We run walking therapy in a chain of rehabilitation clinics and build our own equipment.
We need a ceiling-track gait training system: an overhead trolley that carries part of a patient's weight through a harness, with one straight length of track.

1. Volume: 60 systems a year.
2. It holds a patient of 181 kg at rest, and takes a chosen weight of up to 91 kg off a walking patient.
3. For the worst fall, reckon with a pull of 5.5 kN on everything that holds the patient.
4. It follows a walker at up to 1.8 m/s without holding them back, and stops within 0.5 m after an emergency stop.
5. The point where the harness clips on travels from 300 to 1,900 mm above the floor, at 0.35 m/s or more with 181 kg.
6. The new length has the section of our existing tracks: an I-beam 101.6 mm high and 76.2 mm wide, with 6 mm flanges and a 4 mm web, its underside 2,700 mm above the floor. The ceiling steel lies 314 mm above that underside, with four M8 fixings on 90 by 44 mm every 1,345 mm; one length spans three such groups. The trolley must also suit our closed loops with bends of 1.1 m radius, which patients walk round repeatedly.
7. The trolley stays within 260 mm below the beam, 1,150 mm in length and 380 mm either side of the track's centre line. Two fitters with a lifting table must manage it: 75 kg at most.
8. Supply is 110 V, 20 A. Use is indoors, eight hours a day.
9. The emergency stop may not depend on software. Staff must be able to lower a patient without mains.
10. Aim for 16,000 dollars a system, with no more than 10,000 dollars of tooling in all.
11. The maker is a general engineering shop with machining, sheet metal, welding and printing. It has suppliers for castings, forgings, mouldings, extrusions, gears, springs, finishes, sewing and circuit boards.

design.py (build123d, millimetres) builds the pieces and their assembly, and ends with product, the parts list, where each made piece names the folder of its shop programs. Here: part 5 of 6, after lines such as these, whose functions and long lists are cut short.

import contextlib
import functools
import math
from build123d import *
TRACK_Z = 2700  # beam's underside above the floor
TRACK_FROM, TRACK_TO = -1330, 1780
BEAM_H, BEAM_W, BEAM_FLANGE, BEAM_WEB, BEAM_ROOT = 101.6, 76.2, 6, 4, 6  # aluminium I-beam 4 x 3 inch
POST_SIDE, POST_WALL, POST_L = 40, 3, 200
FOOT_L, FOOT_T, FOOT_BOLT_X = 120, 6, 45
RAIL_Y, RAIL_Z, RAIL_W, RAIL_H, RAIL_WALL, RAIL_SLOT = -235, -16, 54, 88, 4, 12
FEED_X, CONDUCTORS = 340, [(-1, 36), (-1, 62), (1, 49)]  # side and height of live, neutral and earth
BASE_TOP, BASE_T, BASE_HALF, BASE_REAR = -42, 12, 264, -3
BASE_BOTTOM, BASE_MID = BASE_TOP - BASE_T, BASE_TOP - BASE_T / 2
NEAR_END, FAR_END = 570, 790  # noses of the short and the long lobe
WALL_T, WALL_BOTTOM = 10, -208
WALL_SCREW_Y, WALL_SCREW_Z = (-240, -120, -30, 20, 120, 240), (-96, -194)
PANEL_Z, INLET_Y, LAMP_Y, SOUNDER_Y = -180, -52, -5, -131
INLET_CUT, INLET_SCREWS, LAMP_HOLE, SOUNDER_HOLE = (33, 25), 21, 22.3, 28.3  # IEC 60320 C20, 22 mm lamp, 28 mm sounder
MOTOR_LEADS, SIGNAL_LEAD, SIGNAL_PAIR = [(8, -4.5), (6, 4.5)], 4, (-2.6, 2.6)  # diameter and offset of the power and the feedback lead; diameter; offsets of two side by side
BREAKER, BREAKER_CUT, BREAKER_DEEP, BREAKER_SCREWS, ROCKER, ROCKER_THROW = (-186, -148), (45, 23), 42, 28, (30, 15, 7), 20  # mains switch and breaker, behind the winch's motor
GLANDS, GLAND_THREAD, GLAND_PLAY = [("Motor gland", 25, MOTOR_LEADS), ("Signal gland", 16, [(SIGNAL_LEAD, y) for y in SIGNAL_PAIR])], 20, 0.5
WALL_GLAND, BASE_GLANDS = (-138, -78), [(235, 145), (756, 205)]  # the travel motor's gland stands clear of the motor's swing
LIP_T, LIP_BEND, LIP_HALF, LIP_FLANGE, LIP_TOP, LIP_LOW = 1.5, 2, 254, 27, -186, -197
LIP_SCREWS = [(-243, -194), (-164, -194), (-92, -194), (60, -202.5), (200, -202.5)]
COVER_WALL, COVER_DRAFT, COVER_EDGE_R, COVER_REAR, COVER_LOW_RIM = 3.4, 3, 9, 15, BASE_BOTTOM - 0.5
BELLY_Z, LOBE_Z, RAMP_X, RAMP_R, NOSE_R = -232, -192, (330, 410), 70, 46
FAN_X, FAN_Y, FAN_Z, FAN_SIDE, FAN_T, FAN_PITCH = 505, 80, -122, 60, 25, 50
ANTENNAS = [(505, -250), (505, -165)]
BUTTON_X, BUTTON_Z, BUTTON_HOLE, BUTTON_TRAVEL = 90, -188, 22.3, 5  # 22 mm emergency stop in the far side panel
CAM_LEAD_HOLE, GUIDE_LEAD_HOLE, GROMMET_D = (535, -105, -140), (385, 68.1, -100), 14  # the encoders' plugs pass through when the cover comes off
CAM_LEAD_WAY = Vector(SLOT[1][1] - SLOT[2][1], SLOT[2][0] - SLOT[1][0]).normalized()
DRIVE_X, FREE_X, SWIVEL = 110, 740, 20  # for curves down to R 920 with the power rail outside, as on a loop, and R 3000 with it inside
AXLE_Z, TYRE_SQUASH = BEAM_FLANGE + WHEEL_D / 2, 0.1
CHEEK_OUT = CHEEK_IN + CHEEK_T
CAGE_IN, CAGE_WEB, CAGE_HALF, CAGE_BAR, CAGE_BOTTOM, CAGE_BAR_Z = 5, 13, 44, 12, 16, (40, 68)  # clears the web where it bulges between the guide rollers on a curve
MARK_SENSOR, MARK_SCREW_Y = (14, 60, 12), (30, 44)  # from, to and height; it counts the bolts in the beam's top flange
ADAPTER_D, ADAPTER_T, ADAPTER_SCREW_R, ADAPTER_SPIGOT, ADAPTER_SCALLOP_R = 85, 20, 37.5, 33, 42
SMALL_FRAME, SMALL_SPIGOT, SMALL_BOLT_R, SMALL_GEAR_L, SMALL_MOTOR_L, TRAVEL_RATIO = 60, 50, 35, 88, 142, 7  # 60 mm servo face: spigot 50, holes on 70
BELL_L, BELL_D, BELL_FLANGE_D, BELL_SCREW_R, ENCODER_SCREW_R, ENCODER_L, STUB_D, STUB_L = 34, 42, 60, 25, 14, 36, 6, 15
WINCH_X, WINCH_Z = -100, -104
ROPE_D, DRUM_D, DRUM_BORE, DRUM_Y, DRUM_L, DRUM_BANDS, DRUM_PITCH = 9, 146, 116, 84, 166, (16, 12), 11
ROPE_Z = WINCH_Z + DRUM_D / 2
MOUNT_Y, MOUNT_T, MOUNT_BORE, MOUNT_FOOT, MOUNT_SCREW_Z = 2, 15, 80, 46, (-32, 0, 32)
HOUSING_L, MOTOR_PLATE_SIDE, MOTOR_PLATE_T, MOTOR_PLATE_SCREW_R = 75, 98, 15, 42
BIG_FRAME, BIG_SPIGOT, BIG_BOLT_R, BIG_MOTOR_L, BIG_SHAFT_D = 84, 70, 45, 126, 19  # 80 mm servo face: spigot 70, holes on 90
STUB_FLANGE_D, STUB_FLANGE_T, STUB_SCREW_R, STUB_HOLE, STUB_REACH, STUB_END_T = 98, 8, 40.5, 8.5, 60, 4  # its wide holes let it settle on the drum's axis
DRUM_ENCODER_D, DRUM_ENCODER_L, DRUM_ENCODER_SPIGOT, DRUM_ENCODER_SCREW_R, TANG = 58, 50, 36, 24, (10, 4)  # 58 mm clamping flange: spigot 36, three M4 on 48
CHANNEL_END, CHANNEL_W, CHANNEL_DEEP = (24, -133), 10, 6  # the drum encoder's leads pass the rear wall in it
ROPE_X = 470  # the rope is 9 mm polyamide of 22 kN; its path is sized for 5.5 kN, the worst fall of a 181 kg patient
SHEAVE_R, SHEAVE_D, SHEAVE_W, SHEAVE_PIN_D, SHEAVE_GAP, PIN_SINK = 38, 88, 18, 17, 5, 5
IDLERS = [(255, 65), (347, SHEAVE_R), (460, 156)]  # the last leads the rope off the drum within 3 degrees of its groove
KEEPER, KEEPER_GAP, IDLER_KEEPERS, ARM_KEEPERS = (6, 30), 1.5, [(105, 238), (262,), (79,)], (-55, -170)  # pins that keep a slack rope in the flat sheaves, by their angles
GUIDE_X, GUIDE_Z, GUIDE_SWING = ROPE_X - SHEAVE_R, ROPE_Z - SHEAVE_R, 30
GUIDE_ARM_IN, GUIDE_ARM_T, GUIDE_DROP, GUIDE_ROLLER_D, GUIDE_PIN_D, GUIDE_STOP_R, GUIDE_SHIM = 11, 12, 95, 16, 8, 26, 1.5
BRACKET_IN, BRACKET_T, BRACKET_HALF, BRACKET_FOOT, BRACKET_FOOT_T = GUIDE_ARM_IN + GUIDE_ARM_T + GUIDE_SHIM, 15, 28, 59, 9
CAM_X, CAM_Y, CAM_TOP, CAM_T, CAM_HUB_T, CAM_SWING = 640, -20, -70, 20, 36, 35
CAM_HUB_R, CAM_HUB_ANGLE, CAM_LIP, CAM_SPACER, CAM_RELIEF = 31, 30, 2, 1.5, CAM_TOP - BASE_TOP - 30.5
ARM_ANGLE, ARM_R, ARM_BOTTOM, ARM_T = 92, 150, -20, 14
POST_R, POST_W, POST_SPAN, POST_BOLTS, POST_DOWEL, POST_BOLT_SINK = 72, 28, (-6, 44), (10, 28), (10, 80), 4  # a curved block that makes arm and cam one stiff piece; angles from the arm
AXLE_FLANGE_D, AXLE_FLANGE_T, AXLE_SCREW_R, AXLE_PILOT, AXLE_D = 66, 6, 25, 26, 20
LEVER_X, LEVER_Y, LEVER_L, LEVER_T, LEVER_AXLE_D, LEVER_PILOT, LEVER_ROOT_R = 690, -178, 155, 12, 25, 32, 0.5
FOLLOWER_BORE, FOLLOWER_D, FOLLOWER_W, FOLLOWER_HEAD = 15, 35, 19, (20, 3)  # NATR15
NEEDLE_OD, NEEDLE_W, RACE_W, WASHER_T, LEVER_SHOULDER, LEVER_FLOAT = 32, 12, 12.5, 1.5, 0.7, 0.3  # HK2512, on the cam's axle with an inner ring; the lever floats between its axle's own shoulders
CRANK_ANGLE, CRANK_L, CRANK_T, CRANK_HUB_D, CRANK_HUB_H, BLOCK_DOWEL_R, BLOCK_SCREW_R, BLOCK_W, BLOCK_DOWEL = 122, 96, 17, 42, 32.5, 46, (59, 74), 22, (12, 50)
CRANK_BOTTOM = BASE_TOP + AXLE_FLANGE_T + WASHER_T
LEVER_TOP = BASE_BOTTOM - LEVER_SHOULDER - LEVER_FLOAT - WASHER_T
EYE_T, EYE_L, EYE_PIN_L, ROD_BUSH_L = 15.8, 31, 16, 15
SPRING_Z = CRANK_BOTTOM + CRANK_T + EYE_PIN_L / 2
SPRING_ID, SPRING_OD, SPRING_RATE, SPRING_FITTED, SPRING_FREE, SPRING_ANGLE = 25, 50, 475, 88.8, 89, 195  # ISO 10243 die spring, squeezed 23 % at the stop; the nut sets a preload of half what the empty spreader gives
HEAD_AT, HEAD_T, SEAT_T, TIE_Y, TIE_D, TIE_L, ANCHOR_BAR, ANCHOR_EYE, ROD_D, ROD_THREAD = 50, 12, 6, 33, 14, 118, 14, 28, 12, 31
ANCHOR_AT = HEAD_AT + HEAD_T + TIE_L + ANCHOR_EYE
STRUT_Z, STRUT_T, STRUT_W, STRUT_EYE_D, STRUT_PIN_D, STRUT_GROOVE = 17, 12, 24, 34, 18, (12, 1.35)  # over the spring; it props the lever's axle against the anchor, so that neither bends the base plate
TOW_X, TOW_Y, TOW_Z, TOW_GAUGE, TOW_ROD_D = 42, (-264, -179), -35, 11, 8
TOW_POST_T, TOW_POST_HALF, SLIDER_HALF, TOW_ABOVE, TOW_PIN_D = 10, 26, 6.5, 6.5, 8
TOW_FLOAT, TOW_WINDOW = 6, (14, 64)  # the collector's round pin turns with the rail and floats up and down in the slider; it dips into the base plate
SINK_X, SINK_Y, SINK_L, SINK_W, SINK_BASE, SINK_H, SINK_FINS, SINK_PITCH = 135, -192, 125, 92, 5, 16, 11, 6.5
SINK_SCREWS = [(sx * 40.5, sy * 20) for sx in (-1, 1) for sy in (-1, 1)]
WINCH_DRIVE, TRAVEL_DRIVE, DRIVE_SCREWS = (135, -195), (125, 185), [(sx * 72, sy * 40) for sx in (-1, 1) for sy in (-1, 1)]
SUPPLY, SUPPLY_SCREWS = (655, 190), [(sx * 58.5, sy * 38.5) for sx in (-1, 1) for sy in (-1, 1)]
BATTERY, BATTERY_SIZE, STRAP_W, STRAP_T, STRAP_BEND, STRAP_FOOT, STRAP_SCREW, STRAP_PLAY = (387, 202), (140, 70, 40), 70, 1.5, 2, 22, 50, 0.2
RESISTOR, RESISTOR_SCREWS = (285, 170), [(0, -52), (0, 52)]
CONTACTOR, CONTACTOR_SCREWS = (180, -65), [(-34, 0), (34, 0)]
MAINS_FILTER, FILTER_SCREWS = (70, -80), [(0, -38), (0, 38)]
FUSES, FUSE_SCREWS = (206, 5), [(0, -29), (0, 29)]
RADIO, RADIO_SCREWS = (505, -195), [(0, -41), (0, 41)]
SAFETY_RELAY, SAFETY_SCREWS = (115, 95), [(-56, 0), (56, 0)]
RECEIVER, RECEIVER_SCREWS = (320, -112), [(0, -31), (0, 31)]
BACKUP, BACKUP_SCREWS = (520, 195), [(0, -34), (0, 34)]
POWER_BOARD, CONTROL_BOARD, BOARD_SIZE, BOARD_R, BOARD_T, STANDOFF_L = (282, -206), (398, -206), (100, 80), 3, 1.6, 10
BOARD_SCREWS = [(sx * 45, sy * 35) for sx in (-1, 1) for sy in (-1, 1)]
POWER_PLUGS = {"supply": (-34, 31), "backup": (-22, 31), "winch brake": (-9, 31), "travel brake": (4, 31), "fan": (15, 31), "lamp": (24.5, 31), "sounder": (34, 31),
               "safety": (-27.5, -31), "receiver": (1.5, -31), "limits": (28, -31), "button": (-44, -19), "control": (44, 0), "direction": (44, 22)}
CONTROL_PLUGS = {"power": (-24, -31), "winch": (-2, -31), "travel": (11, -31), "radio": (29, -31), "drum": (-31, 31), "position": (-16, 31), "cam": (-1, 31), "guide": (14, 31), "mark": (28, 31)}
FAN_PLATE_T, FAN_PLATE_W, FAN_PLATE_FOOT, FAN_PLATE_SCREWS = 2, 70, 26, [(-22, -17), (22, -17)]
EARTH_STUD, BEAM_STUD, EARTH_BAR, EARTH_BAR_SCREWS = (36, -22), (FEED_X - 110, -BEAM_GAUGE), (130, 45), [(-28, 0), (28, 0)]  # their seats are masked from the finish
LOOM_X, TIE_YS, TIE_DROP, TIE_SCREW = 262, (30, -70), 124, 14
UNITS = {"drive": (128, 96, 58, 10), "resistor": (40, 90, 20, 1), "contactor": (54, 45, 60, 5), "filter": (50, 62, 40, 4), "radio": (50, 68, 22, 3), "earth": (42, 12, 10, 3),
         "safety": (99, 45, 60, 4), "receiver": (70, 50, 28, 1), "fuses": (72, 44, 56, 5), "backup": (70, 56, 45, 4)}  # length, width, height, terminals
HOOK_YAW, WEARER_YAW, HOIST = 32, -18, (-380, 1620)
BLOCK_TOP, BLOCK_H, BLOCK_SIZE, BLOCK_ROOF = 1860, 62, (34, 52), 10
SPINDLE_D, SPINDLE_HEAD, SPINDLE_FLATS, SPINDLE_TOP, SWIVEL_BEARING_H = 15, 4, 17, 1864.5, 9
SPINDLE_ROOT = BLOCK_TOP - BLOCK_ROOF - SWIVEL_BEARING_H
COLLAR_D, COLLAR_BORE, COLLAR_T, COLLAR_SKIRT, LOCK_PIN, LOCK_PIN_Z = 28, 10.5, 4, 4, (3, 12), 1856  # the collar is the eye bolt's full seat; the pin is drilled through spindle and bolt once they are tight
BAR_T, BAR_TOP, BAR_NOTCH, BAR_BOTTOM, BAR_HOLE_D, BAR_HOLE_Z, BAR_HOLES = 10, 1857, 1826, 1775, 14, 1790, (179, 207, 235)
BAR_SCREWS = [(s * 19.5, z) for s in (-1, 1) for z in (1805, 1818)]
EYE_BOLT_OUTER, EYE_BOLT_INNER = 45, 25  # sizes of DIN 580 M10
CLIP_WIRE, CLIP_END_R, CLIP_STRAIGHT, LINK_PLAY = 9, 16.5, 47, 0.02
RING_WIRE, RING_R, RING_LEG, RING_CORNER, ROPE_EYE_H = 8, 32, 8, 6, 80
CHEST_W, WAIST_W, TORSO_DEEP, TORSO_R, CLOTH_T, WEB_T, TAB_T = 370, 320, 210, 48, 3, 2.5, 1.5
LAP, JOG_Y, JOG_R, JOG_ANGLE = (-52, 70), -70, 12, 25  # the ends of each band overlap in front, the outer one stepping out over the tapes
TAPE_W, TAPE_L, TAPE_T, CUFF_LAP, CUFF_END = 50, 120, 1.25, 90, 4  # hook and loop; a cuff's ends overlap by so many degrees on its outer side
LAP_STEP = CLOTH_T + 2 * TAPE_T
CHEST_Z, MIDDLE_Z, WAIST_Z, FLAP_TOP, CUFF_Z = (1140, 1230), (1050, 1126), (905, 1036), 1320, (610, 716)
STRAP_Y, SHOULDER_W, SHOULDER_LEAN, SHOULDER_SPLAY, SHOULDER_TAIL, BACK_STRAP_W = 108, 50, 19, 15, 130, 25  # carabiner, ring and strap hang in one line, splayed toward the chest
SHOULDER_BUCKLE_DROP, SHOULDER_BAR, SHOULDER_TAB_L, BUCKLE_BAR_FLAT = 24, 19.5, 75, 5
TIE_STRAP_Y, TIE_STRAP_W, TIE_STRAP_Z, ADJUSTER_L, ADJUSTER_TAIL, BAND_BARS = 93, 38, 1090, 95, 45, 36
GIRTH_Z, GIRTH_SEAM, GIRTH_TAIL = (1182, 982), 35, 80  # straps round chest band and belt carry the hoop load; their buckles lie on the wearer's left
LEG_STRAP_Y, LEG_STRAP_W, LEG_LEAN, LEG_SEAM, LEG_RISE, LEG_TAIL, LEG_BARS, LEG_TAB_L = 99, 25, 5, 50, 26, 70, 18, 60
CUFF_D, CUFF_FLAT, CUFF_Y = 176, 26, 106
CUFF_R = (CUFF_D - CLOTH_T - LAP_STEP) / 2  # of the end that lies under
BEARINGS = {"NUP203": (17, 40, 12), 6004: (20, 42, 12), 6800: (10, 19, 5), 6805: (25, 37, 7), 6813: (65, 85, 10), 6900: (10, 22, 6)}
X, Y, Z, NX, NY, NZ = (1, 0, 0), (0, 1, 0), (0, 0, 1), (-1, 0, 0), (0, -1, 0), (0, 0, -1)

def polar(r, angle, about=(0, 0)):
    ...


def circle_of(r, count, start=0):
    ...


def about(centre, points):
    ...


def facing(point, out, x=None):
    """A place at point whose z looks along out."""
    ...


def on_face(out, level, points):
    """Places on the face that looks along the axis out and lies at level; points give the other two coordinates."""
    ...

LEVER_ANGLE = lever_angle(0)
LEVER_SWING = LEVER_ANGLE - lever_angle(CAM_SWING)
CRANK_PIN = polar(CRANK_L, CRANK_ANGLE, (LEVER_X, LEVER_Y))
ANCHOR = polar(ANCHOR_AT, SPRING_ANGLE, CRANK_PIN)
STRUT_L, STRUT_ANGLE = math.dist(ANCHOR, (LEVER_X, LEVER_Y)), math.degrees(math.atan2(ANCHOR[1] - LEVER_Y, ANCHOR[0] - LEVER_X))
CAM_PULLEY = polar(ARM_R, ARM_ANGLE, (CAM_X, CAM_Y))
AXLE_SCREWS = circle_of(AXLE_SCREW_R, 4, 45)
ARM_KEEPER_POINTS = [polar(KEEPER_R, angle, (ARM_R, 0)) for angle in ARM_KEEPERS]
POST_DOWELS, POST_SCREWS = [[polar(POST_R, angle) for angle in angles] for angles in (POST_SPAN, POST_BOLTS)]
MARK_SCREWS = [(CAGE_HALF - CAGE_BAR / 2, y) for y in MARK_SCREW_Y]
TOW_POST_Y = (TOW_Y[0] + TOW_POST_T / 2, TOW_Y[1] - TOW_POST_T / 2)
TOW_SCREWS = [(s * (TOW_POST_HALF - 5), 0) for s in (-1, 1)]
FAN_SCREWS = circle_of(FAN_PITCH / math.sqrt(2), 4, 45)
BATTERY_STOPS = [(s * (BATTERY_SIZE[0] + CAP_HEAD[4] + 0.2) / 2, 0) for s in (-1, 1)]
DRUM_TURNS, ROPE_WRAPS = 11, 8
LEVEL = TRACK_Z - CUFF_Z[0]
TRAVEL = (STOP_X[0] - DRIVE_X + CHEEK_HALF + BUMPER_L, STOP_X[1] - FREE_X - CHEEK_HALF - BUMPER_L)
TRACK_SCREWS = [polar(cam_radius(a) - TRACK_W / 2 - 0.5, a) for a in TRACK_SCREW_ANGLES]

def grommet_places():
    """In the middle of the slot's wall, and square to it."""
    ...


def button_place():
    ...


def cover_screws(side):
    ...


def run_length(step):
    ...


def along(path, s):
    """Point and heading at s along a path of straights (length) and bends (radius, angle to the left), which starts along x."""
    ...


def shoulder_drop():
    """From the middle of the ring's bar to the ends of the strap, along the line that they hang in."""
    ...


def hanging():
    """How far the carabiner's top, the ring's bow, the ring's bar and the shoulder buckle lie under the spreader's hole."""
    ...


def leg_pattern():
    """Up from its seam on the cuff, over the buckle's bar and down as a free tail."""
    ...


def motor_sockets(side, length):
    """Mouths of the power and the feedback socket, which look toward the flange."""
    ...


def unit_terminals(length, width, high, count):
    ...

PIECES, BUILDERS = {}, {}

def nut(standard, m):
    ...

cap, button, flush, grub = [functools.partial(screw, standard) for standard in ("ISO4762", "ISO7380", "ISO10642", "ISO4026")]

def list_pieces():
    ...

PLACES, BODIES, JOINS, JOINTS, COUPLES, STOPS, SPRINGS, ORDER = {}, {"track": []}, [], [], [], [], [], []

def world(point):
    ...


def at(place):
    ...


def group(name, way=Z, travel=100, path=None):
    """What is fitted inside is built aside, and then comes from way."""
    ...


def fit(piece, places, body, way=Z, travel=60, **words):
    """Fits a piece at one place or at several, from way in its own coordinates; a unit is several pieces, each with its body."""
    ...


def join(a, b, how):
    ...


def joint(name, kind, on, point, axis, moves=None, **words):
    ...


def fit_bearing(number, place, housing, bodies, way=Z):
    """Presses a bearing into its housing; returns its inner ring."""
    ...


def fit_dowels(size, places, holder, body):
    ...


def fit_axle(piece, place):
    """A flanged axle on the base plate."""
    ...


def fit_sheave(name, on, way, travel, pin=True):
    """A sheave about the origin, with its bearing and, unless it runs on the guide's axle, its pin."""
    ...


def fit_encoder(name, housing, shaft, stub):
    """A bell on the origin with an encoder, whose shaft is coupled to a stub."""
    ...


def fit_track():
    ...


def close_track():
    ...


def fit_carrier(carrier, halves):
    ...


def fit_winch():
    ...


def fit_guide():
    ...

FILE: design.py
def fit_cam_arm():
    with group("cam axle with race"):
        axle = fit("Cam axle", Pos(CAM_X, CAM_Y, BASE_TOP), "frame")
        join(fit("Needle race", Pos(CAM_X, CAM_Y, ARM_BOTTOM), "frame", travel=20), axle, "press")
    fit(flush(6, 16), on_face(Z, BASE_TOP + AXLE_FLANGE_T, about((CAM_X, CAM_Y), AXLE_SCREWS)), "frame", travel=25)
    with at(Pos(CAM_X, CAM_Y, ARM_BOTTOM) * Rot(0, 0, ARM_ANGLE)):
        joint("cam", "hinge", "frame", (0, 0, 0), Z, range=[0, CAM_SWING])
        with group("cam arm with sheave"):
            arm = fit("Cam arm", Location(), "cam")
            join(fit("Needle bearing", Pos(0, 0, RACE_W - NEEDLE_W), "cam", NZ, 20), arm, "press")
            fit_dowels(KEEPER, on_face(NZ, ROPE_Z - SHEAVE_W / 2 + KEEPER[1] - ARM_BOTTOM, ARM_KEEPER_POINTS), arm, "cam")
            with at(facing((ARM_R, 0, ROPE_Z - ARM_BOTTOM), NZ)):
                fit_sheave("cam sheave", "cam", Z, 40)
            fit(button(10, 25), Pos(ARM_R, 0, ARM_T), "cam", travel=35)
    STOPS.extend({"joint": "cam", "at": end, "between": ["Stop ring-1", "Base plate-1"]} for end in (0, CAM_SWING))


def fit_lever():
    with at(Pos(LEVER_X, LEVER_Y)):
        joint("lever", "hinge", "frame", (0, 0, LEVER_TOP), Z, range=[-round(LEVER_SWING, 2), 0])
        fit_axle("Lever axle", Pos(0, 0, BASE_TOP))
        fit("Thrust washer", Pos(0, 0, CRANK_BOTTOM - WASHER_T), "frame")
        with at(Pos(0, 0, CRANK_BOTTOM) * Rot(0, 0, CRANK_ANGLE)), group("spring crank with bearing"):
            crank = fit("Spring crank", Location(), "lever")
            join(fit("Needle bearing", Pos(0, 0, CRANK_HUB_H - NEEDLE_W), "lever", travel=20), crank, "press")
            join(fit("Crank pin", Pos(CRANK_L, 0), "lever", NZ), crank, "press")
            fit_dowels(BLOCK_DOWEL, [facing((BLOCK_DOWEL_R, 0, CRANK_T - 0.5), NZ)], crank, "lever")
        fit("Lever block", Pos(0, 0, LEVER_TOP) * Rot(0, 0, CRANK_ANGLE), "lever", NZ)
        with at(Pos(0, 0, LEVER_TOP)), group("follower lever with roller", NZ):
            lever = fit("Follower lever", Rot(0, 0, CRANK_ANGLE), "lever")
            join(fit("Needle bearing", Pos(0, 0, -NEEDLE_W), "lever", travel=20), lever, "press")
            fit("Thrust washer", Location(), "lever", travel=10)
            with at(facing((*polar(LEVER_L, LEVER_ANGLE), 0), NZ)):
                join(fit("Follower stud", Location(), "lever", NZ), lever, "press")
                fit(("Follower inner ring", "Follower roller"), Pos(0, 0, LEVER_T), ("lever", joint("follower", "hinge", "lever", (0, 0, LEVER_T), Z)))
                fit("Washer M12", Pos(0, 0, LEVER_T + FOLLOWER_W), "lever", travel=30)
                fit(nut("ISO7040", 12), Pos(0, 0, LEVER_T + FOLLOWER_W + 2.5), "lever", travel=30)
        fit(cap(8, 50), on_face(Z, CRANK_BOTTOM + CRANK_T, [polar(r, CRANK_ANGLE) for r in BLOCK_SCREW_R]), "lever")
    fit_axle("Anchor post", Pos(*ANCHOR, BASE_TOP))
    with at(Pos(*CRANK_PIN, SPRING_Z) * Rot(0, 0, SPRING_ANGLE)):
        joint("cage", "hinge", "frame", (ANCHOR_AT, 0, 0), Z, range=[-1, 2])
        joint("pull rod", "slide", "cage", (HEAD_AT, 0, 0), NX, range=[-0.3, 22])
        seat_at, ties = HEAD_AT + HEAD_T + SPRING_FITTED, [(-TIE_Y, 0), (TIE_Y, 0)]
        with group("spring cage"):
            head = fit("Cage head", facing((HEAD_AT, 0, 0), X), "cage")
            join(fit("Rod bush", facing((HEAD_AT, 0, 0), X), "cage", NZ, 20), head, "press")
            fit("Tie rod", on_face(X, HEAD_AT + HEAD_T, ties), "cage")
            fit(cap(8, 25), on_face(NX, HEAD_AT, ties), "cage", travel=35)
            with group("pull rod with eye", NX, 220):
                eye = fit("Pull eye", Location(), "pull rod")
                join(fit("Rod bush", Pos(0, 0, -ROD_BUSH_L / 2), "pull rod", NZ, 20), eye, "press")
                fit("Pull rod", facing((EYE_L, 0, 0), X), "pull rod", travel=20)
            spring = fit("Spring", facing((HEAD_AT + HEAD_T, 0, 0), X), "cage", travel=190)
            SPRINGS.append({"copy": spring, "from": ["cage", world((HEAD_AT + HEAD_T, 0, 0))], "to": ["pull rod", world((seat_at, 0, 0))]})
            fit("Spring seat", facing((seat_at, 0, 0), X), "pull rod")
            fit(nut("ISO7040", 12), facing((seat_at + SEAT_T, 0, 0), X), "pull rod", travel=30)
            yoke = fit("Cage yoke", Pos(ANCHOR_AT - ANCHOR_EYE, 0, 0), "cage", X)
            join(fit("Anchor bush", Pos(ANCHOR_AT, 0, -ROD_BUSH_L / 2), "cage", NZ, 20), yoke, "press")
            fit(cap(8, 25), on_face(X, ANCHOR_AT - ANCHOR_EYE + ANCHOR_BAR, ties), "cage", travel=35)
        fit("E-clip", Pos(0, 0, EYE_PIN_L / 2 + 0.025) * Rot(0, 0, 90), "lever", NX, 20)
        fit("Anchor sleeve", Pos(ANCHOR_AT, 0, EYE_PIN_L / 2), "frame")
    with at(Pos(LEVER_X, LEVER_Y, STRUT_Z) * Rot(0, 0, STRUT_ANGLE)):
        fit("Axle strut", Location(), "frame", travel=30)
        fit("Strut clip", [Pos(x, 0, STRUT_T + 0.225) * Rot(0, 0, 90) for x in (0, STRUT_L)], "frame", NX, 25)


def fit_cam():
    upper = -CAM_LIP - RACE_W
    lower = upper - CAM_SPACER - BEARINGS[6004][2]
    with at(Pos(CAM_X, CAM_Y, CAM_TOP)):
        fit("Needle race", Pos(0, 0, upper), "frame", NZ, 50)
        fit("Cam spacer", Pos(0, 0, upper - CAM_SPACER), "frame", NZ, 50)
        with group("cam with bearings", NZ):
            cam = fit("Cam", Location(), "cam")
            fit("Cam track", Location(), "cam")
            fit(flush(5, 20), on_face(Z, 0, TRACK_SCREWS), "cam", travel=25)
            join(fit("Needle bearing", Pos(0, 0, upper + (RACE_W - NEEDLE_W) / 2), "cam", NZ, 45), cam, "press")
            fit_bearing(6004, Pos(0, 0, lower), cam, ("cam", "frame"), NZ)
            with at(Rot(0, 0, ARM_ANGLE)), group("cam post with dowels"):
                post = fit("Cam post", Location(), "cam")
                fit_dowels(POST_DOWEL, on_face(Z, ARM_BOTTOM + ARM_T - 2 - POST_DOWEL[1] - CAM_TOP, POST_DOWELS), post, "cam")
                join(fit("Stop ring", Location(), "cam", NZ), post, "press")
        fit(nut("ISO4035", 16), facing((0, 0, lower), NZ), "frame", travel=30)
        fit(cap(10, 80), on_face(NZ, POST_BOLT_SINK - CAM_T, [polar(POST_R, ARM_ANGLE + a) for a in POST_BOLTS]), "cam", travel=90)
        with at(facing((0, 0, -CAM_HUB_T), NZ, NX)):
            fit_encoder("cam encoder", "cam", "frame", "Cam axle-1")


def fit_tow():
    fit("Heat sink", Pos(SINK_X, SINK_Y, BASE_TOP), "frame")
    fit(cap(4, 12), on_face(Z, BASE_TOP + SINK_BASE, about((SINK_X, SINK_Y), SINK_SCREWS)), "frame", travel=25)
    ends = [TOW_Y[0] + TOW_POST_T + SLIDER_HALF - RAIL_Y, TOW_Y[1] - TOW_POST_T - SLIDER_HALF - RAIL_Y]
    with group("tow bar with collector"):
        fit("Tow post", Pos(TOW_X, TOW_POST_Y[0], BASE_TOP), "frame")
        fit("Tow rod", on_face(Y, TOW_Y[0] + TOW_POST_T - 7, [(TOW_X + s * TOW_GAUGE, TOW_Z) for s in (-1, 1)]), "frame", travel=20)
        fit("Tow slider", Pos(TOW_X, RAIL_Y, TOW_Z), joint("tow slider", "slide", "frame", (TOW_X, RAIL_Y, TOW_Z), Y, range=ends), Y, 80)
        fit("Tow post", Pos(TOW_X, TOW_POST_Y[1], BASE_TOP) * Rot(0, 0, 180), "frame", NY, 20)
        fit("Collector", Pos(TOW_X, RAIL_Y, RAIL_Z), joint("collector", "slide", "track", (TOW_X, RAIL_Y, RAIL_Z + RAIL_WALL / 2), X, range=list(TRAVEL)), travel=45)
        fit("Tow clip", facing((TOW_X, RAIL_Y, TOW_Z - TOW_ABOVE - TOW_FLOAT - 0.02), NZ), "collector", NX, 15)
    fit(button(4, 25), on_face(Z, TOW_Z + TOW_ABOVE, [p for y in TOW_POST_Y for p in about((TOW_X, y), TOW_SCREWS)]), "frame", travel=40)


def below(centre, drop=0):
    return facing((*centre, BASE_BOTTOM - drop), NZ)


def fit_supply():
    """Goes on before the cam's arm, which passes over its screws."""
    fit("Power supply", below(SUPPLY), "frame")
    fit(flush(3, 16), on_face(Z, BASE_TOP, about(SUPPLY, SUPPLY_SCREWS)), "frame", travel=20)

def fit_electrics():
    for piece, centre, screws in (("Winch drive", WINCH_DRIVE, DRIVE_SCREWS), ("Travel drive", TRAVEL_DRIVE, DRIVE_SCREWS), ("Braking resistor", RESISTOR, RESISTOR_SCREWS),
                                  ("Contactor", CONTACTOR, CONTACTOR_SCREWS), ("Mains filter", MAINS_FILTER, FILTER_SCREWS), ("Radio", RADIO, RADIO_SCREWS), ("Earth bar", EARTH_BAR, EARTH_BAR_SCREWS),
                                  ("Safety relay", SAFETY_RELAY, SAFETY_SCREWS), ("Stop receiver", RECEIVER, RECEIVER_SCREWS), ("Backup unit", BACKUP, BACKUP_SCREWS), ("Fuse block", FUSES, FUSE_SCREWS)):
        fit(piece, below(centre), "frame", travel=180)
        fit(cap(4, 12), on_face(NZ, BASE_BOTTOM - 3, about(centre, screws)), "frame", travel=80)
    fit(cap(4, 12), [below(p) for p in about(BATTERY, BATTERY_STOPS)], "frame", travel=20)
    fit("Battery", below(BATTERY), "frame")
    fit("Battery strap", below(BATTERY), "frame")
    fit(cap(4, 12), on_face(NZ, BASE_BOTTOM - STRAP_T, about(BATTERY, [(0, -STRAP_SCREW), (0, STRAP_SCREW)])), "frame")
    for piece, centre in (("Power board", POWER_BOARD), ("Control board", CONTROL_BOARD)):
        fit("Standoff", [below(p) for p in about(centre, BOARD_SCREWS)], "frame", travel=20)
        fit(piece, below(centre, STANDOFF_L), "frame")
        fit(button(3, 6), [below(p, STANDOFF_L + BOARD_T) for p in about(centre, BOARD_SCREWS)], "frame", travel=20)
    fit("Cable tie", [below((LOOM_X, y)) for y in TIE_YS], "frame")
    fit(cap(4, 12), [below((LOOM_X + TIE_SCREW, y), 3) for y in TIE_YS], "frame", travel=20)
    fit("Earth tag", below(EARTH_STUD), "frame")
    fit(cap(5, 12), below(EARTH_STUD, 1), "frame", travel=20)
    with at(Pos(FAN_X, FAN_Y + FAN_T, BASE_BOTTOM)):
        fit("Fan plate", Location(), "frame", NZ)
        fit(cap(4, 12), on_face(NZ, -FAN_PLATE_T, FAN_PLATE_SCREWS), "frame", travel=20)
        with at(facing((0, 0, FAN_Z - BASE_BOTTOM), NY)):
            with group("fan with nuts", NY):
                fit(("Fan", "Fan rotor"), Location(), ("frame", joint("fan rotor", "hinge", "frame", (0, 0, 10), Z)))
                fit(nut("ISO4032", 4), [Pos(*p, 4) * Rot(0, 0, a - 90) for p, a in zip(FAN_SCREWS, range(45, 360, 90))], "frame", Y, 20)
            fit(button(4, 10), on_face(NZ, -FAN_PLATE_T, FAN_SCREWS), "frame", travel=20)


def fit_glands(places, thickness):
    for (piece, _, _), place in zip(GLANDS, places):
        fit(piece, place, "frame", travel=30)
        fit(piece + " nut", place * facing((0, 0, -thickness), NZ), "frame", travel=15)


def fit_wall():
    with group("rear wall with fittings", NZ):
        fit("Rear wall", Location(), "frame")
        fit("Inlet", facing((0, INLET_Y, PANEL_Z), NX), "frame")
        fit(button(3, 10), on_face(NX, -3, about((INLET_Y, PANEL_Z), circle_of(INLET_SCREWS, 2))), "frame", travel=20)
        with at(facing((0, *BREAKER), NX)):
            fit(("Breaker", "Breaker rocker"), Location(), ("frame", joint("mains switch", "hinge", "frame", (0, 0, 0), NY, range=[0, ROCKER_THROW], holds_by=["Breaker-1", "Breaker rocker-1"])))
            fit(button(3, 10), on_face(Z, 3, circle_of(BREAKER_SCREWS, 2)), "frame", travel=20)
        for piece, y in (("Lamp", LAMP_Y), ("Sounder", SOUNDER_Y)):
            fit(piece, facing((0, y, PANEL_Z), NX), "frame")
            fit(piece + " nut", facing((WALL_T, y, PANEL_Z), X), "frame", travel=40)
        fit_glands([facing((WALL_T, *WALL_GLAND), X) * Rot(0, 0, 90)], WALL_T)
    fit(button(5, 25), on_face(Z, BASE_TOP, [(WALL_T / 2, y) for y in WALL_SCREW_Y]), "frame", travel=35)
    fit_glands(on_face(Z, BASE_TOP, BASE_GLANDS), BASE_T)


def fit_cover():
    with group("cover with antennas", NZ, 220):
        fit("Cover", Location(), "frame")
        fit("Grommet", grommet_places(), "frame", travel=15)
        fit("Antenna", on_face(NZ, LOBE_Z, ANTENNAS), "frame", travel=20)
        fit(nut("ISO4035", 6), on_face(Z, LOBE_Z + COVER_WALL, ANTENNAS), "frame", travel=20)
        with at(button_place()):
            fit(("Stop button", "Stop button head"), Location(), ("frame", joint("stop button", "slide", "frame", (0, 0, 39), NZ, range=[0, BUTTON_TRAVEL])), travel=25)
            fit("Stop button nut", facing((0, 0, -COVER_WALL), NZ), "frame", travel=20)
            fit("Stop button contacts", Location(), "frame", NZ, 20)
    fit(flush(4, 12), cover_screws(-1) + cover_screws(1), "frame", travel=20)
    PIECES[flush(4, 12)]["finish"] = "stainless steel"
    fit("Cover lip", Location(), "frame", (-0.34, 0, -0.94), 60)
    fit(button(4, 10), on_face(NX, -LIP_T, LIP_SCREWS), "frame", travel=20)
    join(fit("Plug", facing((0, INLET_Y, PANEL_Z), NX), "frame", travel=25), "Inlet-1", "press")  # it also locks on the earth pin


def fit_trolley():
    joint("travel", "slide", "track", (DRIVE_X, 0, AXLE_Z), X, "frame", range=list(TRAVEL))
    with group("trolley", NX, FAR_END - TRACK_FROM + 100):
        fit("Base plate", Location(), "frame")
        fit_wall()
        fit_winch()
        fit_guide()
        fit_supply()
        fit_cam_arm()
        fit_lever()
        with at(Pos(DRIVE_X, 0)):
            fit_carrier("drive carrier", [(-1, "Drive cheek", "Second shaft", "second wheel"), (1, "Motor cheek", "Drive shaft", "drive wheel")])
        with at(Pos(FREE_X, 0)):
            fit_carrier("free carrier", [(-1, "Free cheek", "Free shaft", "free wheel"), (1, "Encoder cheek", "Free shaft", "measuring wheel")])
        fit_cam()
        fit_tow()
        fit_electrics()
        fit_cover()
    STOPS.extend({"joint": "travel", "at": end, "between": [f"Bumper-{2 * k + 1}", f"Striker plate-{2 * k + 1}"]} for k, end in enumerate(TRAVEL))


def fit_closure(name, band, place, heights):
    """Hook tape on the end that lies under and loop tape on the one that laps it, in as many rows as the band has room for."""
    rows = int((heights[1] - heights[0]) / TAPE_W)
    for k in range(rows):
        for tape in fit((f"{name} hook tape", f"{name} loop tape"), Pos(0, 0, heights[1] - (heights[1] - heights[0]) * (k + 0.5) / rows) * place, ("spreader", "spreader"), NZ, 140):
            join(tape, band, "sew")


def fit_band(piece, heights):
    """About the trunk's axis."""
    band = fit(piece, Pos((TORSO_DEEP - CLOTH_T) / 2, LAP[0], heights[0]) * Rot(0, 0, 90), "spreader", in_place="tied")
    fit_closure("Band", band, Pos(TORSO_DEEP / 2, sum(LAP) / 2), heights)
    return band


def fit_loop(piece, place, band):
    """A strap that is folded round a buckle's bar and sewn shut on a band, so that the buckle is captive in it."""
    loop = fit(piece, place, "spreader", in_place="threaded")
    join(loop, band, "sew")
    return loop


def fit_leg(side, belt):
    """A cuff, whose two straps are drawn through buckles under the belt."""
    with at(Pos(0, side * CUFF_Y) * Rot(0, 0, 90 - 90 * side) * Pos(-LAP_STEP / 2, CUFF_FLAT / 2) * Rot(0, 0, 90)):
        cuff = fit("Thigh cuff", Rot(0, 0, -CUFF_LAP / 2) * Pos(CUFF_R, -CUFF_END, CUFF_Z[0]) * Rot(0, 0, 90), "spreader", in_place="tied")
        fit_closure("Cuff", cuff, Rot(0, 0, -math.degrees(TAPE_L / CUFF_R) / 2), CUFF_Z)
    path, start, middle = leg_pattern()[0], CUFF_Z[1] - LEG_SEAM, (TORSO_DEEP - CLOTH_T) / 2
    fold = start + along(path, sum(map(run_length, path[:5])))[0][0]
    for turn in (0, 180):
        with at(Pos(0, side * LEG_STRAP_Y) * Rot(0, 0, turn)):
            buckle = fit("Leg buckle", facing((middle, 0, fold), X), "spreader", travel=20)
            tab = fit_loop("Leg tab", facing((middle - (CLOTH_T + TAB_T) / 2, 0, fold + LEG_BARS + LEG_TAB_L), NY, NZ), belt)
            join(tab, buckle, "linked")
            strap = fit("Leg strap", facing(((CUFF_D + WEB_T) / 2, 0, start), Y, Z), "spreader", in_place="threaded")
            join(strap, cuff, "sew")
            join(buckle, strap, "clamp")


def splayed(side):
    """About a hole at the spreader's end; z lies along the line that carabiner, ring and strap hang in."""
    return Pos(0, side * BAR_HOLES[-1], BAR_HOLE_Z) * Rot(-side * SHOULDER_SPLAY, 0, 0)


def fit_girth(piece, band, width, z):
    """Sewn on along the wearer's right side, and drawn tight through a buckle on the left."""
    skin = width / 2
    buckle = fit("Band buckle", facing((-BAND_BARS / 2, skin + 2 * WEB_T, z), Y, Z), "spreader", travel=20)
    strap = fit_loop(piece, Pos(BAND_BARS / 2 + GIRTH_SEAM, skin + 3.5 * WEB_T, z) * Rot(0, 0, 180), band)
    join(buckle, strap, "clamp")


def fit_harness():
    """About the wearer's upright axis; x points the way the wearer looks."""
    (*_, ring_bar, drop), skin = hanging(), TORSO_DEEP / 2
    front, sides = skin + (TAB_T + WEB_T) / 2, (1, -1)
    straps = [fit("Shoulder strap", splayed(side) * facing((front, 0, -ring_bar - shoulder_drop()), NY, Z), "spreader", in_place="threaded") for side in sides]
    buckles = [fit(("Shoulder buckle", "Release tab"), splayed(side) * facing((front, 0, -drop), X), ("spreader", "spreader"), along=strap)[0] for strap, side in zip(straps, sides)]
    back = fit("Back strap", facing((-front - WEB_T / 2, 0, BAR_HOLE_Z - drop * math.cos(math.radians(SHOULDER_SPLAY))), NX), "spreader", travel=20)
    with at(Pos(-TAB_T / 2, 0)):
        bands = chest, middle, belt = [fit_band(*band) for band in (("Chest band", CHEST_Z), ("Middle band", MIDDLE_Z), ("Waist belt", WAIST_Z))]
        for strap, buckle, side in zip(straps, buckles, sides):  # sewn on at the back; in front its tail is free
            join(strap, chest, "sew")
            join(back, strap, "sew")
            join(buckle, strap, "clamp")
            fit_loop("Shoulder tab", splayed(side) * facing((skin + TAB_T / 2, 0, -drop - SHOULDER_BAR - SHOULDER_TAB_L), NY, Z), chest)
        for y in (-TIE_STRAP_Y, TIE_STRAP_Y):
            tie = fit("Tie strap", facing((-skin, y, TIE_STRAP_Z), NX), "spreader", travel=20)
            for band in bands:
                join(tie, band, "sew")
            buckle = fit("Band buckle", facing((skin + 2 * WEB_T, y, TIE_STRAP_Z - BAND_BARS / 2), X), "spreader", travel=20)
            fit_loop("Adjuster strap", facing((skin + WEB_T / 2, y, TIE_STRAP_Z + BAND_BARS / 2 + ADJUSTER_L), NY, NZ), chest)
            tail = fit("Adjuster strap", facing((skin + WEB_T / 2, y, TIE_STRAP_Z - BAND_BARS / 2 - ADJUSTER_L), Y, Z), "spreader", in_place="threaded")
            join(tail, belt, "sew")
            join(buckle, tail, "clamp")
        for side in (-1, 1):
            fit_leg(side, belt)
        fit_girth("Chest strap", chest, CHEST_W, GIRTH_Z[0])
        fit_girth("Waist strap", belt, WAIST_W, GIRTH_Z[1])


def fit_spreader():
    hook = SPINDLE_TOP + COLLAR_T + (EYE_BOLT_OUTER + EYE_BOLT_INNER - CLIP_WIRE) / 2 - LINK_PLAY + 2 * CLIP_END_R + CLIP_STRAIGHT
    with at(Pos(ROPE_X, 0, -CUFF_Z[0])):
        joint("lift", "cord", "guide", (0, 0, TRACK_Z + GUIDE_Z - GUIDE_DROP), NZ, "hook", range=list(HOIST))
        joint("swivel", "hinge", "hook", (0, 0, BLOCK_TOP - BLOCK_ROOF), Z, "spreader")
        with at(Rot(0, 0, HOOK_YAW)):
            eye = fit("Rope eye", Pos(0, 0, hook - CLIP_WIRE / 2 - LINK_PLAY), "hook", in_place="tied")  # swaged on the rope
        with group("spreader with swivel", NZ):
            with at(Rot(0, 0, WEARER_YAW)):
                fit("Swivel block", Pos(0, 0, BLOCK_TOP), "spreader")
                fit(("Swivel housing washer", "Swivel shaft washer"), facing((0, 0, BLOCK_TOP - BLOCK_ROOF), NZ), ("spreader", "hook"), travel=70)
                spindle = fit("Swivel spindle", Pos(0, 0, SPINDLE_ROOT), "hook", NZ, 80)
                fit("Swivel collar", Pos(0, 0, SPINDLE_TOP), "hook", travel=15)
                bolt = fit("Eye bolt", Pos(0, 0, SPINDLE_TOP + COLLAR_T) * Rot(0, 0, HOOK_YAW - WEARER_YAW), "hook", travel=25)
                join(fit("Lock pin", facing((-LOCK_PIN[1] / 2, 0, LOCK_PIN_Z), X), "hook", travel=30), spindle, "press")
                bar = fit("Spreader bar", facing((0, 0, BAR_BOTTOM), X), "spreader", NY, 70)
                fit(button(6, 30), on_face(X, BLOCK_SIZE[0] / 2, BAR_SCREWS), "spreader", travel=40)
        main = fit("Carabiner", Pos(0, 0, hook) * Rot(0, 0, HOOK_YAW + 90), "hook", NX)
        join(main, eye, "linked")
        join(main, bolt, "linked")
        with at(Rot(0, 0, WEARER_YAW)):
            top, bow, *_ = hanging()
            for side in (1, -1):
                d_ring = fit("D-ring", splayed(side) * Pos(0, 0, -bow), "spreader", NZ, 20)
                link = fit("Carabiner", splayed(side) * Pos(0, 0, -top), "spreader", NX)
                join(link, bar, "linked")
                join(link, d_ring, "linked")
            fit_harness()
    COUPLES.append({"follows": "lift", "drive": "winch", "ratio": math.radians(DRUM_D / 2), "drum": "Drum-1"})  # the cam's swing lets out up to 153 mm more
    return hook - CLIP_WIRE / 2 - LINK_PLAY + ROPE_EYE_H - TRACK_Z


# ---------------------------------------------------------------- rope and wiring


def lead(d, finish, *points):
    """A cable through points (body, place, direction) in the trolley's coordinates; a point without a body lies on the frame."""
    stops = [p if isinstance(p[0], str) else ("frame", *p) for p in points]
    return {"d": d, "finish": finish, "through": [[body, [round(x, 2), round(y, 2), round(z + LEVEL, 2)], [round(v, 4) for v in way]] for body, (x, y, z), way in stops]}


def round_sheave(body, centre, start, end):
    turn, count = math.copysign(90, end - start), 1 + int(abs(end - start) / 46)
    return [(body, (*polar(SHEAVE_R, a, centre), ROPE_Z), (*polar(1, a + turn), 0)) for a in [start + (end - start) * k / count for k in range(count + 1)]]


def rope(eye_z):
    first = DRUM_Y + DRUM_BANDS[0] + DRUM_PITCH / 2
    wraps = [("drum", (WINCH_X + u, first + DRUM_PITCH * max(0, k / 8 - 0.25), WINCH_Z + v), (v / (DRUM_D / 2), 0.024, -u / (DRUM_D / 2))) for k in range(1, 8 * ROPE_WRAPS + 1) for u, v in [polar(DRUM_D / 2, 90 - 45 * k)]]
    anchor = [("drum", (WINCH_X, first, WINCH_Z + r), way) for r, way in ((DRUM_BORE / 2 - 15, Z), (DRUM_D / 2 - 6, Z))] + [("drum", (WINCH_X + 13, first, ROPE_Z + 2), (0.96, 0, -0.28))]
    run = [("frame", *wraps[-1][1:]), *round_sheave("frame", IDLERS[2], 90.3, 81.5), *round_sheave("cam", CAM_PULLEY, 81.5, -92),
           *round_sheave("frame", IDLERS[0], 88, 253.6), *round_sheave("frame", IDLERS[1], 253.6, 270),
           *[("frame", (GUIDE_X + u, 0, GUIDE_Z + v), (v / SHEAVE_R, 0, -u / SHEAVE_R)) for u, v in (polar(SHEAVE_R, a) for a in (90, 45))],
           ("guide", (ROPE_X, 0, GUIDE_Z), NZ), ("guide", (ROPE_X, 0, GUIDE_Z - GUIDE_DROP), NZ), ("hook", (ROPE_X, 0, eye_z), NZ)]
    return [lead(ROPE_D, "#e8e6e0 fabric", *points) for points in (anchor + wraps, run)]


def routed(d, finish, corners, body="frame", count=2):
    """A cable along straight runs with bends of 3.3 diameters; its first points lie on body."""
    points = [Vector(*c) for c in corners]
    runs = [(b - a).normalized() for a, b in zip(points, points[1:])]
    stops = [(points[0], runs[0])]
    for before, corner, after, come, go in zip(points, points[1:], points[2:], runs, runs[1:]):
        leg = min(3.3 * d * math.tan(math.radians(come.get_angle(go)) / 2), (corner - stops[-1][0]).length - 0.5, (after - corner).length - 0.5)
        stops += [(corner - come * leg, come), (corner + go * leg, go)]
    stops.append((points[-1], runs[-1]))
    return lead(d, finish, *[(body if k < count or body == "track" else "frame", tuple(p), tuple(way)) for k, (p, way) in enumerate(stops)])


def terminal(centre, kind, k):
    x, y, high = unit_terminals(*UNITS[kind])[k]
    return centre[0] + x, centre[1] - y, BASE_BOTTOM - high


def socket(name):
    centre, (x, y) = (POWER_BOARD, POWER_PLUGS[name]) if name in POWER_PLUGS else (CONTROL_BOARD, CONTROL_PLUGS[name])
    return centre[0] + x, centre[1] - y, BASE_BOTTOM - STANDOFF_L - BOARD_T


def loom(d, finish, start, level, via, end, **carried):
    """From the corners in start, down to a level under the units, along via and up to a terminal."""
    start = start if isinstance(start, list) else [start]
    flat = [p for p in (start[-1][:2], *via, end[:2])]
    return routed(d, finish, [p for p in start if p[2] != level or p is not start[-1]] + [(*p, level) for p in flat] + [end], **carried)


def wiring():
    black, grey, orange, red, earth = "black rubber", "grey plastic", "orange plastic", "red plastic", "green and yellow plastic"
    winch, travel = [functools.partial(terminal, centre, "drive") for centre in (WINCH_DRIVE, TRAVEL_DRIVE)]
    contactor, mains, fuses, radio, resistor, bar, safety, receiver, backup = [functools.partial(terminal, *unit) for unit in (
        (CONTACTOR, "contactor"), (MAINS_FILTER, "filter"), (FUSES, "fuses"), (RADIO, "radio"), (RESISTOR, "resistor"), (EARTH_BAR, "earth"), (SAFETY_RELAY, "safety"), (RECEIVER, "receiver"), (BACKUP, "backup"))]
    over = [(LOOM_X, 112), (LOOM_X, -100)]  # from the long lobe to the short one, behind the rope's slot
    feed, (wall_y, wall_z) = (FEED_X, RAIL_Y, RAIL_Z + RAIL_H + 42), WALL_GLAND
    cables = [
        routed(10, grey, [feed, (FEED_X, RAIL_Y, BEAM_H + POST_L + 2 * FOOT_T)], "track"),
        routed(4, earth, [(FEED_X - 35, RAIL_Y, feed[2] - 28), (BEAM_STUD[0], RAIL_Y, feed[2] - 28), (BEAM_STUD[0], -90, BEAM_H + 2.5), (BEAM_STUD[0], BEAM_STUD[1] - 19, BEAM_H + 2.5)], "track"),
        routed(10, black, [(-13, RAIL_Y, RAIL_Z - 4), (-13, RAIL_Y, -70), (-23, RAIL_Y, PANEL_Z), (-23, INLET_Y - 37, PANEL_Z)], "collector", 1),
        routed(4, earth, [(26, INLET_Y, PANEL_Z + 6), (72, INLET_Y, PANEL_Z + 6), (72, EARTH_STUD[1], -130), (72, EARTH_STUD[1], BASE_BOTTOM - 2.5), (EARTH_STUD[0] + 19, EARTH_STUD[1], BASE_BOTTOM - 2.5)]),
    ]
    for k, colour in enumerate(("brown plastic", "blue plastic")):
        y, x, (line, load) = INLET_Y + 14 * k - 7, 82 + 6 * k, [(BREAKER_DEEP, BREAKER[0] + 6 - 12 * k, BREAKER[1] + z) for z in (-6, 6)]
        cables += [routed(4, colour, [(26, y, PANEL_Z), (x, y, PANEL_Z), (x, y - 40, -190), (x, line[1], -190), (x, *line[1:]), line]),
                   loom(4, colour, [load, (x - 16, *load[1:])], load[2], [], mains(k)), loom(4, colour, mains(k + 2), -136 - 5 * k, [], contactor(k))]
    for (x, y, z), (d, aside), colour, k in zip(motor_sockets(BIG_FRAME, BIG_MOTOR_L), MOTOR_LEADS, (orange, grey), (0, 1)):
        mouth, through = (WINCH_X + x, MOUNT_Y - MOUNT_T - HOUSING_L - MOTOR_PLATE_T - z, WINCH_Z + y), wall_y - aside
        cables.append(loom(d, colour, [mouth, (mouth[0], through, mouth[2]), (-57, through, mouth[2]), (-22, through, wall_z), (58, through, wall_z)], -158 + 10 * k, [], winch(1 + k)))
    for (x, y, z), (d, aside), colour, k in zip(motor_sockets(SMALL_FRAME, SMALL_MOTOR_L), MOTOR_LEADS, (orange, grey), (0, 1)):
        mouth, (u, v) = (DRIVE_X + y, CHEEK_OUT + ADAPTER_T + SMALL_GEAR_L + z, AXLE_Z + x), BASE_GLANDS[0]
        slack = [(mouth[0], 220, mouth[2]), (370, 220, mouth[2]), (370, v + aside, 85 + 10 * k), (u, v + aside, 85 + 10 * k)]  # for the carrier's swivel
        cables.append(loom(d, colour, [mouth, *slack], -158 + 10 * k, [], travel(6 - k), body="drive carrier", count=3))
    position = (FREE_X + 25, CHEEK_OUT + BELL_L + ENCODER_L - 10, AXLE_Z)
    cam = (CAM_X - 25, CAM_Y, CAM_TOP - CAM_HUB_T - BELL_L - ENCODER_L + 10)
    guide, mark = (GUIDE_X, BRACKET_IN + BRACKET_T + 11, GUIDE_Z - 12.5), (FREE_X + MARK_SCREWS[0][0], MARK_SENSOR[1], CAGE_BAR_Z[1] + MARK_SENSOR[2] / 2)
    (u, v), (inner, outer) = BASE_GLANDS[1], SIGNAL_PAIR
    stop = [tuple((button_place() * Pos(5, 0, z)).position) for z in (-47, -70)]
    for name, aside in (("drum", 2.2), ("limits", -2.2)):  # out of the stub's hollow and along the side plate's channel
        y, start = BASE_HALF + CHANNEL_DEEP / 2, (WINCH_X, BASE_HALF - STUB_REACH + DRUM_ENCODER_L, WINCH_Z + aside)
        end = CHANNEL_END[0] + 12, y, CHANNEL_END[1] - 3 + aside
        cables.append(loom(SIGNAL_LEAD, black, [start, (WINCH_X, y, start[2]), end], end[2], [(end[0] + 10, 200), *over], socket(name)))
    cables += [
        loom(SIGNAL_LEAD, black, [position, (790, *position[1:]), (790, v + inner, -7), (u, v + inner, -7)], -164, [(600, 150), (480, 140), *over], socket("position"), body="free carrier", count=3),
        loom(SIGNAL_LEAD, black, [mark, (mark[0], 110, mark[2]), (u - 40, v + outer, 40), (u, v + outer, 10)], -169, [(600, 155), (480, 145), *over], socket("mark"), body="free carrier"),
        loom(SIGNAL_LEAD, black, [cam, (585, CAM_Y, cam[2]), *[tuple(Vector(*CAM_LEAD_HOLE) + CAM_LEAD_WAY * s) for s in (40, -40)]], CAM_LEAD_HOLE[2], [], socket("cam"), body="cam"),
        loom(SIGNAL_LEAD, black, [guide, (*guide[:2], GUIDE_LEAD_HOLE[2]), (GUIDE_LEAD_HOLE[0], guide[1], GUIDE_LEAD_HOLE[2]), (GUIDE_LEAD_HOLE[0], 120, GUIDE_LEAD_HOLE[2])], -169, over, socket("guide")),
        *[loom(4, colour, contactor(2 + k), -142 - 5 * k, [], fuses(0)) for k, colour in enumerate(("brown plastic", "blue plastic"))],
        loom(8, black, fuses(1), -156, [], winch(0)),
        loom(7, black, fuses(2), -150, [], travel(7)),
        loom(6, black, mains(3), -165, [], fuses(3)),
        loom(6, black, (SUPPLY[0] - 71, SUPPLY[1] + 22, BASE_BOTTOM - 26), -177, [(LOOM_X, 130)], fuses(4)),
        loom(5, red, (SUPPLY[0] - 71, SUPPLY[1] - 22, BASE_BOTTOM - 26), -128, [], backup(3)),
        loom(5, red, (BATTERY[0] + 55, BATTERY[1], BASE_BOTTOM - BATTERY_SIZE[2]), -128, [], backup(0)),
        loom(5, red, backup(1), -158, over, socket("supply")),
        loom(4, grey, backup(2), -152, over, socket("backup")),
        loom(3, red, [(FAN_X - FAN_SIDE / 2 + 0.2, FAN_Y + 18, FAN_Z), (440, FAN_Y + 18, FAN_Z)], -146, over, socket("fan")),
        loom(3, red, [(40, LAMP_Y, PANEL_Z), (70, LAMP_Y, PANEL_Z)], PANEL_Z, [], socket("lamp")),
        loom(3, red, [(30, SOUNDER_Y, PANEL_Z), (70, SOUNDER_Y, PANEL_Z)], PANEL_Z, [], socket("sounder")),
        loom(4, red, safety(0), -140, [], contactor(4)),
        loom(4, red, safety(1), -143, [], winch(6)),
        loom(4, red, safety(2), -145, [], travel(1)),
        loom(5, grey, safety(3), -149, over, socket("safety")),
        loom(4, red, [*stop, (170, 170, -172)], -172, over, socket("button")),
        loom(5, grey, receiver(0), -112, [], socket("receiver")),
        loom(4, red, winch(7), -138, [], socket("winch brake")),
        loom(4, grey, winch(9), -134, [], socket("direction")),
        loom(4, red, travel(8), -135, over, socket("travel brake")),
        loom(6, black, travel(0), -174, [], winch(5)),
        loom(3, earth, bar(0), -147, [], travel(2)),
        loom(3, earth, bar(1), -167, [], winch(8)),
        loom(3, earth, (SUPPLY[0] - 71, SUPPLY[1], BASE_BOTTOM - 26), -131, [(LOOM_X, 140)], bar(2)),
        loom(6, grey, socket("control"), -96, [], socket("power")),
        loom(5, grey, winch(4), -163, [], socket("winch")),
        loom(5, grey, travel(4), -141, over, socket("travel")),
        loom(5, grey, radio(1), -108, [], socket("radio")),
        loom(5, "white plastic", resistor(0), -139, over[:1], winch(3)),
        *[routed(2.5, black, [radio(2 * k), (*radio(2 * k)[:2], -115), (*point, -150), (*point, LOBE_Z + 11)]) for k, point in enumerate(ANTENNAS)],
    ]
    return cables


if __name__ == "__main__":
    list_pieces()
    with at(Pos(0, 0, LEVEL)):
        fit_track()
        fit_trolley()
        close_track()
    rope_end = fit_spreader()
    shapes = {name: BUILDERS[name]() for name in PLACES}

    assembly = Compound(children=[
        *[place * shapes["Beam"] for place in PLACES["Beam"]],  # Beam
        *[place * shapes["Hanger plate"] for place in PLACES["Hanger plate"]],  # Hanger plate
        *[place * shapes["Hanger post"] for place in PLACES["Hanger post"]],  # Hanger post
        *[place * shapes["Bolt M8x25"] for place in PLACES["Bolt M8x25"]],  # Bolt M8x25
        *[place * shapes["Locknut M8"] for place in PLACES["Locknut M8"]],  # Locknut M8
        *[place * shapes["Rail arm"] for place in PLACES["Rail arm"]],  # Rail arm
        *[place * shapes["Button screw M6x25"] for place in PLACES["Button screw M6x25"]],  # Button screw M6x25
        *[place * shapes["Locknut M6"] for place in PLACES["Locknut M6"]],  # Locknut M6
        *[place * shapes["Earth tag"] for place in PLACES["Earth tag"]],  # Earth tag
        *[place * shapes["Cap screw M5x16"] for place in PLACES["Cap screw M5x16"]],  # Cap screw M5x16
        *[place * shapes["Locknut M5"] for place in PLACES["Locknut M5"]],  # Locknut M5
        *[place * shapes["Power rail"] for place in PLACES["Power rail"]],  # Power rail
        *[place * shapes["Conductor"] for place in PLACES["Conductor"]],  # Conductor
        *[place * shapes["Rail clamp"] for place in PLACES["Rail clamp"]],  # Rail clamp
        *[place * shapes["Rail feed"] for place in PLACES["Rail feed"]],  # Rail feed
        *[place * shapes["Thin nut M8"] for place in PLACES["Thin nut M8"]],  # Thin nut M8
        *[place * shapes["Base plate"] for place in PLACES["Base plate"]],  # Base plate

        *[place * shapes["Rear wall"] for place in PLACES["Rear wall"]],  # Rear wall
        *[place * shapes["Inlet"] for place in PLACES["Inlet"]],  # Inlet
        *[place * shapes["Button screw M3x10"] for place in PLACES["Button screw M3x10"]],  # Button screw M3x10
        *[place * shapes["Breaker"] for place in PLACES["Breaker"]],  # Breaker
        *[place * shapes["Breaker rocker"] for place in PLACES["Breaker rocker"]],  # Breaker rocker
        *[place * shapes["Lamp"] for place in PLACES["Lamp"]],  # Lamp
        *[place * shapes["Lamp nut"] for place in PLACES["Lamp nut"]],  # Lamp nut
        *[place * shapes["Sounder"] for place in PLACES["Sounder"]],  # Sounder
        *[place * shapes["Sounder nut"] for place in PLACES["Sounder nut"]],  # Sounder nut
        *[place * shapes["Motor gland"] for place in PLACES["Motor gland"]],  # Motor gland
        *[place * shapes["Motor gland nut"] for place in PLACES["Motor gland nut"]],  # Motor gland nut
        *[place * shapes["Button screw M5x25"] for place in PLACES["Button screw M5x25"]],  # Button screw M5x25
        *[place * shapes["Signal gland"] for place in PLACES["Signal gland"]],  # Signal gland
        *[place * shapes["Signal gland nut"] for place in PLACES["Signal gland nut"]],  # Signal gland nut
        *[place * shapes["Winch mount"] for place in PLACES["Winch mount"]],  # Winch mount
        *[place * shapes["Coupling housing"] for place in PLACES["Coupling housing"]],  # Coupling housing
        *[place * shapes["Countersunk screw M6x25"] for place in PLACES["Countersunk screw M6x25"]],  # Countersunk screw M6x25
        *[place * shapes["Winch gearhead"] for place in PLACES["Winch gearhead"]],  # Winch gearhead
        *[place * shapes["Winch gearhead output"] for place in PLACES["Winch gearhead output"]],  # Winch gearhead output
        *[place * shapes["Winch gearhead input"] for place in PLACES["Winch gearhead input"]],  # Winch gearhead input
        *[place * shapes["Winch coupling"] for place in PLACES["Winch coupling"]],  # Winch coupling
        *[place * shapes["Set screw M6x10"] for place in PLACES["Set screw M6x10"]],  # Set screw M6x10
        *[place * shapes["Cap screw M6x50"] for place in PLACES["Cap screw M6x50"]],  # Cap screw M6x50
        *[place * shapes["Motor plate"] for place in PLACES["Motor plate"]],  # Motor plate
        *[place * shapes["Countersunk screw M5x25"] for place in PLACES["Countersunk screw M5x25"]],  # Countersunk screw M5x25
        *[place * shapes["Winch motor"] for place in PLACES["Winch motor"]],  # Winch motor
        *[place * shapes["Winch rotor"] for place in PLACES["Winch rotor"]],  # Winch rotor
        *[place * shapes["Cap screw M5x20"] for place in PLACES["Cap screw M5x20"]],  # Cap screw M5x20
        *[place * shapes["Drum"] for place in PLACES["Drum"]],  # Drum
        *[place * shapes["Drive hub"] for place in PLACES["Drive hub"]],  # Drive hub
        *[place * shapes["Button screw M8x12"] for place in PLACES["Button screw M8x12"]],  # Button screw M8x12
        *[place * shapes["Cap screw M8x35"] for place in PLACES["Cap screw M8x35"]],  # Cap screw M8x35
        *[place * shapes["Rope stop"] for place in PLACES["Rope stop"]],  # Rope stop
        *[place * shapes["End hub"] for place in PLACES["End hub"]],  # End hub
        *[place * shapes["Bearing 6813 outer ring"] for place in PLACES["Bearing 6813 outer ring"]],  # Bearing 6813 outer ring
        *[place * shapes["Bearing 6813 inner ring"] for place in PLACES["Bearing 6813 inner ring"]],  # Bearing 6813 inner ring
        *[place * shapes["Encoder driver"] for place in PLACES["Encoder driver"]],  # Encoder driver
        *[place * shapes["Cap screw M4x10"] for place in PLACES["Cap screw M4x10"]],  # Cap screw M4x10
        *[place * shapes["Drum stub"] for place in PLACES["Drum stub"]],  # Drum stub
        *[place * shapes["Drum encoder"] for place in PLACES["Drum encoder"]],  # Drum encoder
        *[place * shapes["Drum encoder shaft"] for place in PLACES["Drum encoder shaft"]],  # Drum encoder shaft
        *[place * shapes["Countersunk screw M5x16"] for place in PLACES["Countersunk screw M5x16"]],  # Countersunk screw M5x16
        *[place * shapes["Cap screw M8x30"] for place in PLACES["Cap screw M8x30"]],  # Cap screw M8x30
        *[place * shapes["Spoked side plate"] for place in PLACES["Spoked side plate"]],  # Spoked side plate
        *[place * shapes["Drum side plate"] for place in PLACES["Drum side plate"]],  # Drum side plate
        *[place * shapes["Drum roller axle"] for place in PLACES["Drum roller axle"]],  # Drum roller axle
        *[place * shapes["Countersunk screw M6x16"] for place in PLACES["Countersunk screw M6x16"]],  # Countersunk screw M6x16
        *[place * shapes["Drum roller"] for place in PLACES["Drum roller"]],  # Drum roller
        *[place * shapes["E-clip"] for place in PLACES["E-clip"]],  # E-clip
        *[place * shapes["Large washer"] for place in PLACES["Large washer"]],  # Large washer
        *[place * shapes["Button screw M6x20"] for place in PLACES["Button screw M6x20"]],  # Button screw M6x20
        *[place * shapes["Hatch cover"] for place in PLACES["Hatch cover"]],  # Hatch cover
        *[place * shapes["Guide arm"] for place in PLACES["Guide arm"]],  # Guide arm
        *[place * shapes["Cross roller"] for place in PLACES["Cross roller"]],  # Cross roller
        *[place * shapes["Dowel 6x40"] for place in PLACES["Dowel 6x40"]],  # Dowel 6x40
        *[place * shapes["Sheave spacer"] for place in PLACES["Sheave spacer"]],  # Sheave spacer
        *[place * shapes["Sheave"] for place in PLACES["Sheave"]],  # Sheave
        *[place * shapes["Bearing NUP203 outer ring"] for place in PLACES["Bearing NUP203 outer ring"]],  # Bearing NUP203 outer ring
        *[place * shapes["Bearing NUP203 inner ring"] for place in PLACES["Bearing NUP203 inner ring"]],  # Bearing NUP203 inner ring
        *[place * shapes["Circlip"] for place in PLACES["Circlip"]],  # Circlip
        *[place * shapes["Guide block"] for place in PLACES["Guide block"]],  # Guide block
        *[place * shapes["Roller pin"] for place in PLACES["Roller pin"]],  # Roller pin
        *[place * shapes["Rope roller"] for place in PLACES["Rope roller"]],  # Rope roller
        *[place * shapes["Cap screw M4x18"] for place in PLACES["Cap screw M4x18"]],  # Cap screw M4x18
        *[place * shapes["Cap screw M8x60"] for place in PLACES["Cap screw M8x60"]],  # Cap screw M8x60
        *[place * shapes["Guide shim"] for place in PLACES["Guide shim"]],  # Guide shim
        *[place * shapes["Guide bracket"] for place in PLACES["Guide bracket"]],  # Guide bracket
        *[place * shapes["Stop pin"] for place in PLACES["Stop pin"]],  # Stop pin
        *[place * shapes["Guide axle"] for place in PLACES["Guide axle"]],  # Guide axle
        *[place * shapes["Set screw M5x10"] for place in PLACES["Set screw M5x10"]],  # Set screw M5x10
        *[place * shapes["Guide encoder"] for place in PLACES["Guide encoder"]],  # Guide encoder
        *[place * shapes["Guide encoder hub"] for place in PLACES["Guide encoder hub"]],  # Guide encoder hub
        *[place * shapes["Cap screw M3x10"] for place in PLACES["Cap screw M3x10"]],  # Cap screw M3x10
        *[place * shapes["Sheave pin"] for place in PLACES["Sheave pin"]],  # Sheave pin
        *[place * shapes["Button screw M10x25"] for place in PLACES["Button screw M10x25"]],  # Button screw M10x25
        *[place * shapes["Dowel 6x30"] for place in PLACES["Dowel 6x30"]],  # Dowel 6x30
        *[place * shapes["Power supply"] for place in PLACES["Power supply"]],  # Power supply
        *[place * shapes["Countersunk screw M3x16"] for place in PLACES["Countersunk screw M3x16"]],  # Countersunk screw M3x16
        *[place * shapes["Cam axle"] for place in PLACES["Cam axle"]],  # Cam axle
        *[place * shapes["Needle race"] for place in PLACES["Needle race"]],  # Needle race
        *[place * shapes["Cam arm"] for place in PLACES["Cam arm"]],  # Cam arm
        *[place * shapes["Needle bearing"] for place in PLACES["Needle bearing"]],  # Needle bearing
        *[place * shapes["Lever axle"] for place in PLACES["Lever axle"]],  # Lever axle
        *[place * shapes["Thrust washer"] for place in PLACES["Thrust washer"]],  # Thrust washer
